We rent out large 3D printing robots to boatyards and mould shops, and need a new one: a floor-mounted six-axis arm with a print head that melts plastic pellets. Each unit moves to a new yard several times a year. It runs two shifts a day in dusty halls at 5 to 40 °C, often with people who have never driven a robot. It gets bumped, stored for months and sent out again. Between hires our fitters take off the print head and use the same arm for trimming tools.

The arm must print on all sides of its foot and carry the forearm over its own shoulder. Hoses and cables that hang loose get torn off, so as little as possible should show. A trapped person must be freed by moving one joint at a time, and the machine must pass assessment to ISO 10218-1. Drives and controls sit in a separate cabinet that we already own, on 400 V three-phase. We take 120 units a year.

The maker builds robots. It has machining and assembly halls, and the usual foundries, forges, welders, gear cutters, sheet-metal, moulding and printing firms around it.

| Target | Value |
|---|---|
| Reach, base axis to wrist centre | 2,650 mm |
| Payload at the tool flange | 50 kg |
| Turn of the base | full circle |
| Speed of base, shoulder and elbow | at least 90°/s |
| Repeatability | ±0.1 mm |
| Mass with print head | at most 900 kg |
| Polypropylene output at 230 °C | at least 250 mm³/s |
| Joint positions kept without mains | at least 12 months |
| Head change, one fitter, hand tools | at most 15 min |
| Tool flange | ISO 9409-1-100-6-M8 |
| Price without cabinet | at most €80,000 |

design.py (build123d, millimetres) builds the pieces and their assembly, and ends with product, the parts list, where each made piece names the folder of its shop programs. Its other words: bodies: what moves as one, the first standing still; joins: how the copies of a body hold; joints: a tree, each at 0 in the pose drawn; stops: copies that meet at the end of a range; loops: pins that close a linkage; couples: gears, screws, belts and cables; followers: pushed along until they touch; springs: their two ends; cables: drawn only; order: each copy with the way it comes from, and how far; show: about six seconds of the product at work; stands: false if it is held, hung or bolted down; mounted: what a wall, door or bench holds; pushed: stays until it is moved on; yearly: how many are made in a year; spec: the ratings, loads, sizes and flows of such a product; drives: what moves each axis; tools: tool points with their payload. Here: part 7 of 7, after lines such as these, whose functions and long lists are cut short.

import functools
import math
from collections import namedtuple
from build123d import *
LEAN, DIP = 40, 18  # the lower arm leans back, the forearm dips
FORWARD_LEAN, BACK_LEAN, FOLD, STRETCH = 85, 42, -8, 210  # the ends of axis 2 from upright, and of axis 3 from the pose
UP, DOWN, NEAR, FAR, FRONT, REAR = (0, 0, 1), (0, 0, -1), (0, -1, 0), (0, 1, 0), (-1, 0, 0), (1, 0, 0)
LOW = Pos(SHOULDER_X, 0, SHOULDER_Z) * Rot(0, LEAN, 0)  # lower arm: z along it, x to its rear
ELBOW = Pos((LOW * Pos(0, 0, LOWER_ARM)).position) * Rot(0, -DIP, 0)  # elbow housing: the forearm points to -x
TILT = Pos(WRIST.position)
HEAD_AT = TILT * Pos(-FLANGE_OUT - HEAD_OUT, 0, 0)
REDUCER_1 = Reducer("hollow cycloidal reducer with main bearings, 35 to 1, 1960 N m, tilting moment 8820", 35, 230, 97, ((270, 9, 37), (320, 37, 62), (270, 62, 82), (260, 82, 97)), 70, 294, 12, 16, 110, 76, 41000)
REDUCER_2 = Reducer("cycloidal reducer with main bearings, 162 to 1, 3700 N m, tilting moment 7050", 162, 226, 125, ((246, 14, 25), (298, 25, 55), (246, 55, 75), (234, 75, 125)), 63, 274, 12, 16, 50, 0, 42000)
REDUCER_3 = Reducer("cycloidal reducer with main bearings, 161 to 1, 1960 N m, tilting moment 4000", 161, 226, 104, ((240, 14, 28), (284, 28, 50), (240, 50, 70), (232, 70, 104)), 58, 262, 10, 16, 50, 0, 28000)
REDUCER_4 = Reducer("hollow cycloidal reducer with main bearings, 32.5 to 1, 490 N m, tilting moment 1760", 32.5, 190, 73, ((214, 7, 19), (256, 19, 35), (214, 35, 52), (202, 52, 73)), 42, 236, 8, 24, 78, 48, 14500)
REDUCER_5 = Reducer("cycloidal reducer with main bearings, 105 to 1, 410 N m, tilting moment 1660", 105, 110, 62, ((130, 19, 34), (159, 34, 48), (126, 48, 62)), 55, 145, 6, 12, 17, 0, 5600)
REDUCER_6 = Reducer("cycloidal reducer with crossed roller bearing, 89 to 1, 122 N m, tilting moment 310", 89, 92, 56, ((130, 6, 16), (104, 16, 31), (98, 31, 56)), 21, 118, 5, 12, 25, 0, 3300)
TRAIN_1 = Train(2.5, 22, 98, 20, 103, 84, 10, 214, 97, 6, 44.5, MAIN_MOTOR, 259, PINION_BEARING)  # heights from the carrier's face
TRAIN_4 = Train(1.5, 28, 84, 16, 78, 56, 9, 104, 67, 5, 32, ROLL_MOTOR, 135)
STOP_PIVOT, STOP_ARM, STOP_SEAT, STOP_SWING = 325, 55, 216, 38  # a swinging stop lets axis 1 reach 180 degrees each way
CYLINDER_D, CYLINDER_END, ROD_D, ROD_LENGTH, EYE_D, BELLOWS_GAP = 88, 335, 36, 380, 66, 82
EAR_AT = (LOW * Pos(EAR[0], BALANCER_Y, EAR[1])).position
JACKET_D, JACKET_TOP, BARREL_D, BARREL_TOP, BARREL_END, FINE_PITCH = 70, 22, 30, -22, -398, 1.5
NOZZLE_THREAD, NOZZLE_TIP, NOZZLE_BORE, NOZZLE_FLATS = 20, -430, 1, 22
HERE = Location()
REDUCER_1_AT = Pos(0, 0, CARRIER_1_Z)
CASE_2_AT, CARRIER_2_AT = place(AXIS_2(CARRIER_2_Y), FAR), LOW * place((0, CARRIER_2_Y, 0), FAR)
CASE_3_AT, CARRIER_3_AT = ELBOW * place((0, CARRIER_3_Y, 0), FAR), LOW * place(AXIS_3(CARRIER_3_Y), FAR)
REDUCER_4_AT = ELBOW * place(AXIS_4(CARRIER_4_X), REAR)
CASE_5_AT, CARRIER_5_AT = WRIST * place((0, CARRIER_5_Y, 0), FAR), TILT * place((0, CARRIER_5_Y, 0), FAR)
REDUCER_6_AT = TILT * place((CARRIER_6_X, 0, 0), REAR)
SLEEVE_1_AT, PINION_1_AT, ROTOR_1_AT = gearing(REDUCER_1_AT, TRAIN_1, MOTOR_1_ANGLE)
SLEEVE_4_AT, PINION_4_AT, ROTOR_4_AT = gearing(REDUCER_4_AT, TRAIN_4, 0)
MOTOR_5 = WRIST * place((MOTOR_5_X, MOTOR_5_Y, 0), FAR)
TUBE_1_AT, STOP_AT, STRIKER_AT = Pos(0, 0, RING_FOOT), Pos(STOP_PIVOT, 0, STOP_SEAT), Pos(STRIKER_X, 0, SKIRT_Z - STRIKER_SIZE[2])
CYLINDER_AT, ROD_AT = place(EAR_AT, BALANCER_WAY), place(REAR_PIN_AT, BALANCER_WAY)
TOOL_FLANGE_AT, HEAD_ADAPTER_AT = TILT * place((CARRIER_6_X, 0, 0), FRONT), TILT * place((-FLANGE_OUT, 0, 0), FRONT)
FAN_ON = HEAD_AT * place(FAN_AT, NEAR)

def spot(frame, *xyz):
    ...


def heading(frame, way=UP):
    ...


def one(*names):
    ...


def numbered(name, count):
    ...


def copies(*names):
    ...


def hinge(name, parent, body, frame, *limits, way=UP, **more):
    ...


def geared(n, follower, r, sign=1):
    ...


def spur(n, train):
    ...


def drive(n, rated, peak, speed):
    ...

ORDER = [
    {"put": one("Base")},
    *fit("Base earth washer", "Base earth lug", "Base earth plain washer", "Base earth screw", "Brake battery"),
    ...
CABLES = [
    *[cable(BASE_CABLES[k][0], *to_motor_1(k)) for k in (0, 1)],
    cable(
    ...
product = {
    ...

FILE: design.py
    "joints": [
        hinge("axis 1", "base", "turret", HERE, -180, 180),
        hinge("axis 2", "turret", "lower arm", LOW, -FORWARD_LEAN - LEAN, BACK_LEAN - LEAN, way=FAR),
        hinge("axis 3", "lower arm", "elbow", ELBOW, FOLD, STRETCH, way=FAR),
        hinge("axis 4", "elbow", "forearm", REDUCER_4_AT, -200, 200),
        # Past 115 degrees toward the barrel's side, axis 6 must first turn the barrel away from the forearm
        hinge("axis 5", "forearm", "tilting body", TILT, -120 - DIP, 120 - DIP, way=FAR),
        # With the print head on, the controller holds axis 6 to 180 degrees each way
        hinge("axis 6", "tilting body", "flange", REDUCER_6_AT, -300, 300),
        hinge("screw", "flange", "screw", HEAD_AT),
        hinge("fan", "flange", "fan", FAN_ON),
        hinge("input 1", "turret", "input 1", REDUCER_1_AT),
        hinge("rotor 1", "turret", "rotor 1", PINION_1_AT),
        hinge("rotor 2", "turret", "rotor 2", CASE_2_AT),
        hinge("rotor 3", "elbow", "rotor 3", CASE_3_AT),
        hinge("input 4", "elbow", "input 4", REDUCER_4_AT),
        hinge("rotor 4", "elbow", "rotor 4", PINION_4_AT),
        hinge("input 5", "forearm", "input 5", CASE_5_AT),
        hinge("rotor 5", "forearm", "rotor 5", MOTOR_5),
        hinge("rotor 6", "tilting body", "rotor 6", REDUCER_6_AT),
        hinge("stop lever", "base", "stop lever", STOP_AT, -STOP_SWING, STOP_SWING),
        hinge("balancer swing", "lower arm", "cylinder", Pos(EAR_AT), way=FAR),
        {"name": "balancer stroke", "type": "slide", "on": "cylinder", "moves": "rod", "at": spot(CYLINDER_AT, 0, 0, CYLINDER_END), "axis": heading(CYLINDER_AT)},
    ],
    "loops": [{"between": ["rod", "turret"], "at": spot(ROD_AT, 0, 0, 0), "axis": list(FAR)}],
    "couples": [
        geared(1, "input 1", REDUCER_1), spur(1, TRAIN_1),
        geared(2, "rotor 2", REDUCER_2), geared(3, "rotor 3", REDUCER_3, -1),
        geared(4, "input 4", REDUCER_4, -1), spur(4, TRAIN_4),
        geared(5, "input 5", REDUCER_5), {"follows": "rotor 5", "drive": "input 5", "between": one("Pulley", "Driven pulley"), "belt": "Belt-1"},
        geared(6, "rotor 6", REDUCER_6),
    ],
    "followers": [{"joint": "stop lever", "between": one("Stop pin", "Striker"), "pushed": True}],
    "stops": [{"joint": "stop lever", "at": way * STOP_SWING, "between": ["Stop lever-1", buffer]} for way, buffer in zip((1, -1), copies("Stop buffer"))],
    # The bellows only stretches with the stroke; what pushes is the gas in the cylinder
    "springs": [{"copy": "Balancer bellows-1", "from": ["cylinder", spot(CYLINDER_AT, 0, 0, CYLINDER_END)], "to": ["rod", spot(ROD_AT, 0, 0, -BELLOWS_GAP)]}],
    # Each rating is the lesser of the reducer's and of the motor's through its gearing.
    # At full reach and payload axis 2 bears 4900 N m: the balancer takes 1860 (12 kN at 155 mm) and the drive the rest.
    "drives": [
        drive(1, 1960, 4900, 115), drive(2, 3700, 9300, 110), drive(3, 1960, 4900, 112), drive(4, 320, 950, 184), drive(5, 280, 830, 170), drive(6, 122, 244, 250),
        {"joint": "screw", "by": one("Screw drive case", "Screw drive output"), "rated": 26, "peak": 40, "speed": 360},
        {"joint": "fan", "by": one("Fan frame", "Fan rotor"), "rated": 0.0004, "peak": 0.001, "speed": 51000},
    ],
    "tools": [{"on": "Tool flange-1", "at": spot(HEAD_ADAPTER_AT, 0, 0, 0), "payload_kg": 50}],
    "cables": CABLES,
    "order": ORDER,
    "show": [
        {"move": {"axis 2": -58, "axis 3": 28, "axis 5": 30}, "seconds": 1.3},
        {"move": {"axis 1": -45, "axis 6": 35, "screw": 300}, "seconds": 0.9},
        {"move": {"axis 1": 45, "axis 6": -35, "screw": 780, "fan": 7200}, "seconds": 1.4},
        {"move": {"axis 1": 0, "axis 2": -75, "axis 3": 72, "axis 4": 45, "axis 5": 12, "axis 6": -45, "screw": 1200}, "seconds": 1.2},
        {"move": {"axis 2": 0, "axis 3": 0, "axis 4": 0, "axis 5": 0, "axis 6": 0, "screw": 1440}, "seconds": 1.4},
    ],
    "stands": False,
    "mounted": one("Base") + copies("Anchor"),
    "spec": {
        "grams": 782000,
        "volts": 400,
        "mates": [["Tool flange-1", "PCD 100"]],
        "flows": [{"of": "molten polypropylene", "bar": 50, "in": spot(HEAD_AT, 10, 0, JACKET_TOP - 4), "out": spot(HEAD_AT, 0, 0, NOZZLE_TIP + 1), "bore": NOZZLE_BORE}],
        "loads": [{"in": "Barrel-1", "bar": 300}, {"joint": "screw", "newton_metres": 26}],
        "hot": {heater: 260 for heater in numbered("Band heater", 3)},
    },
}
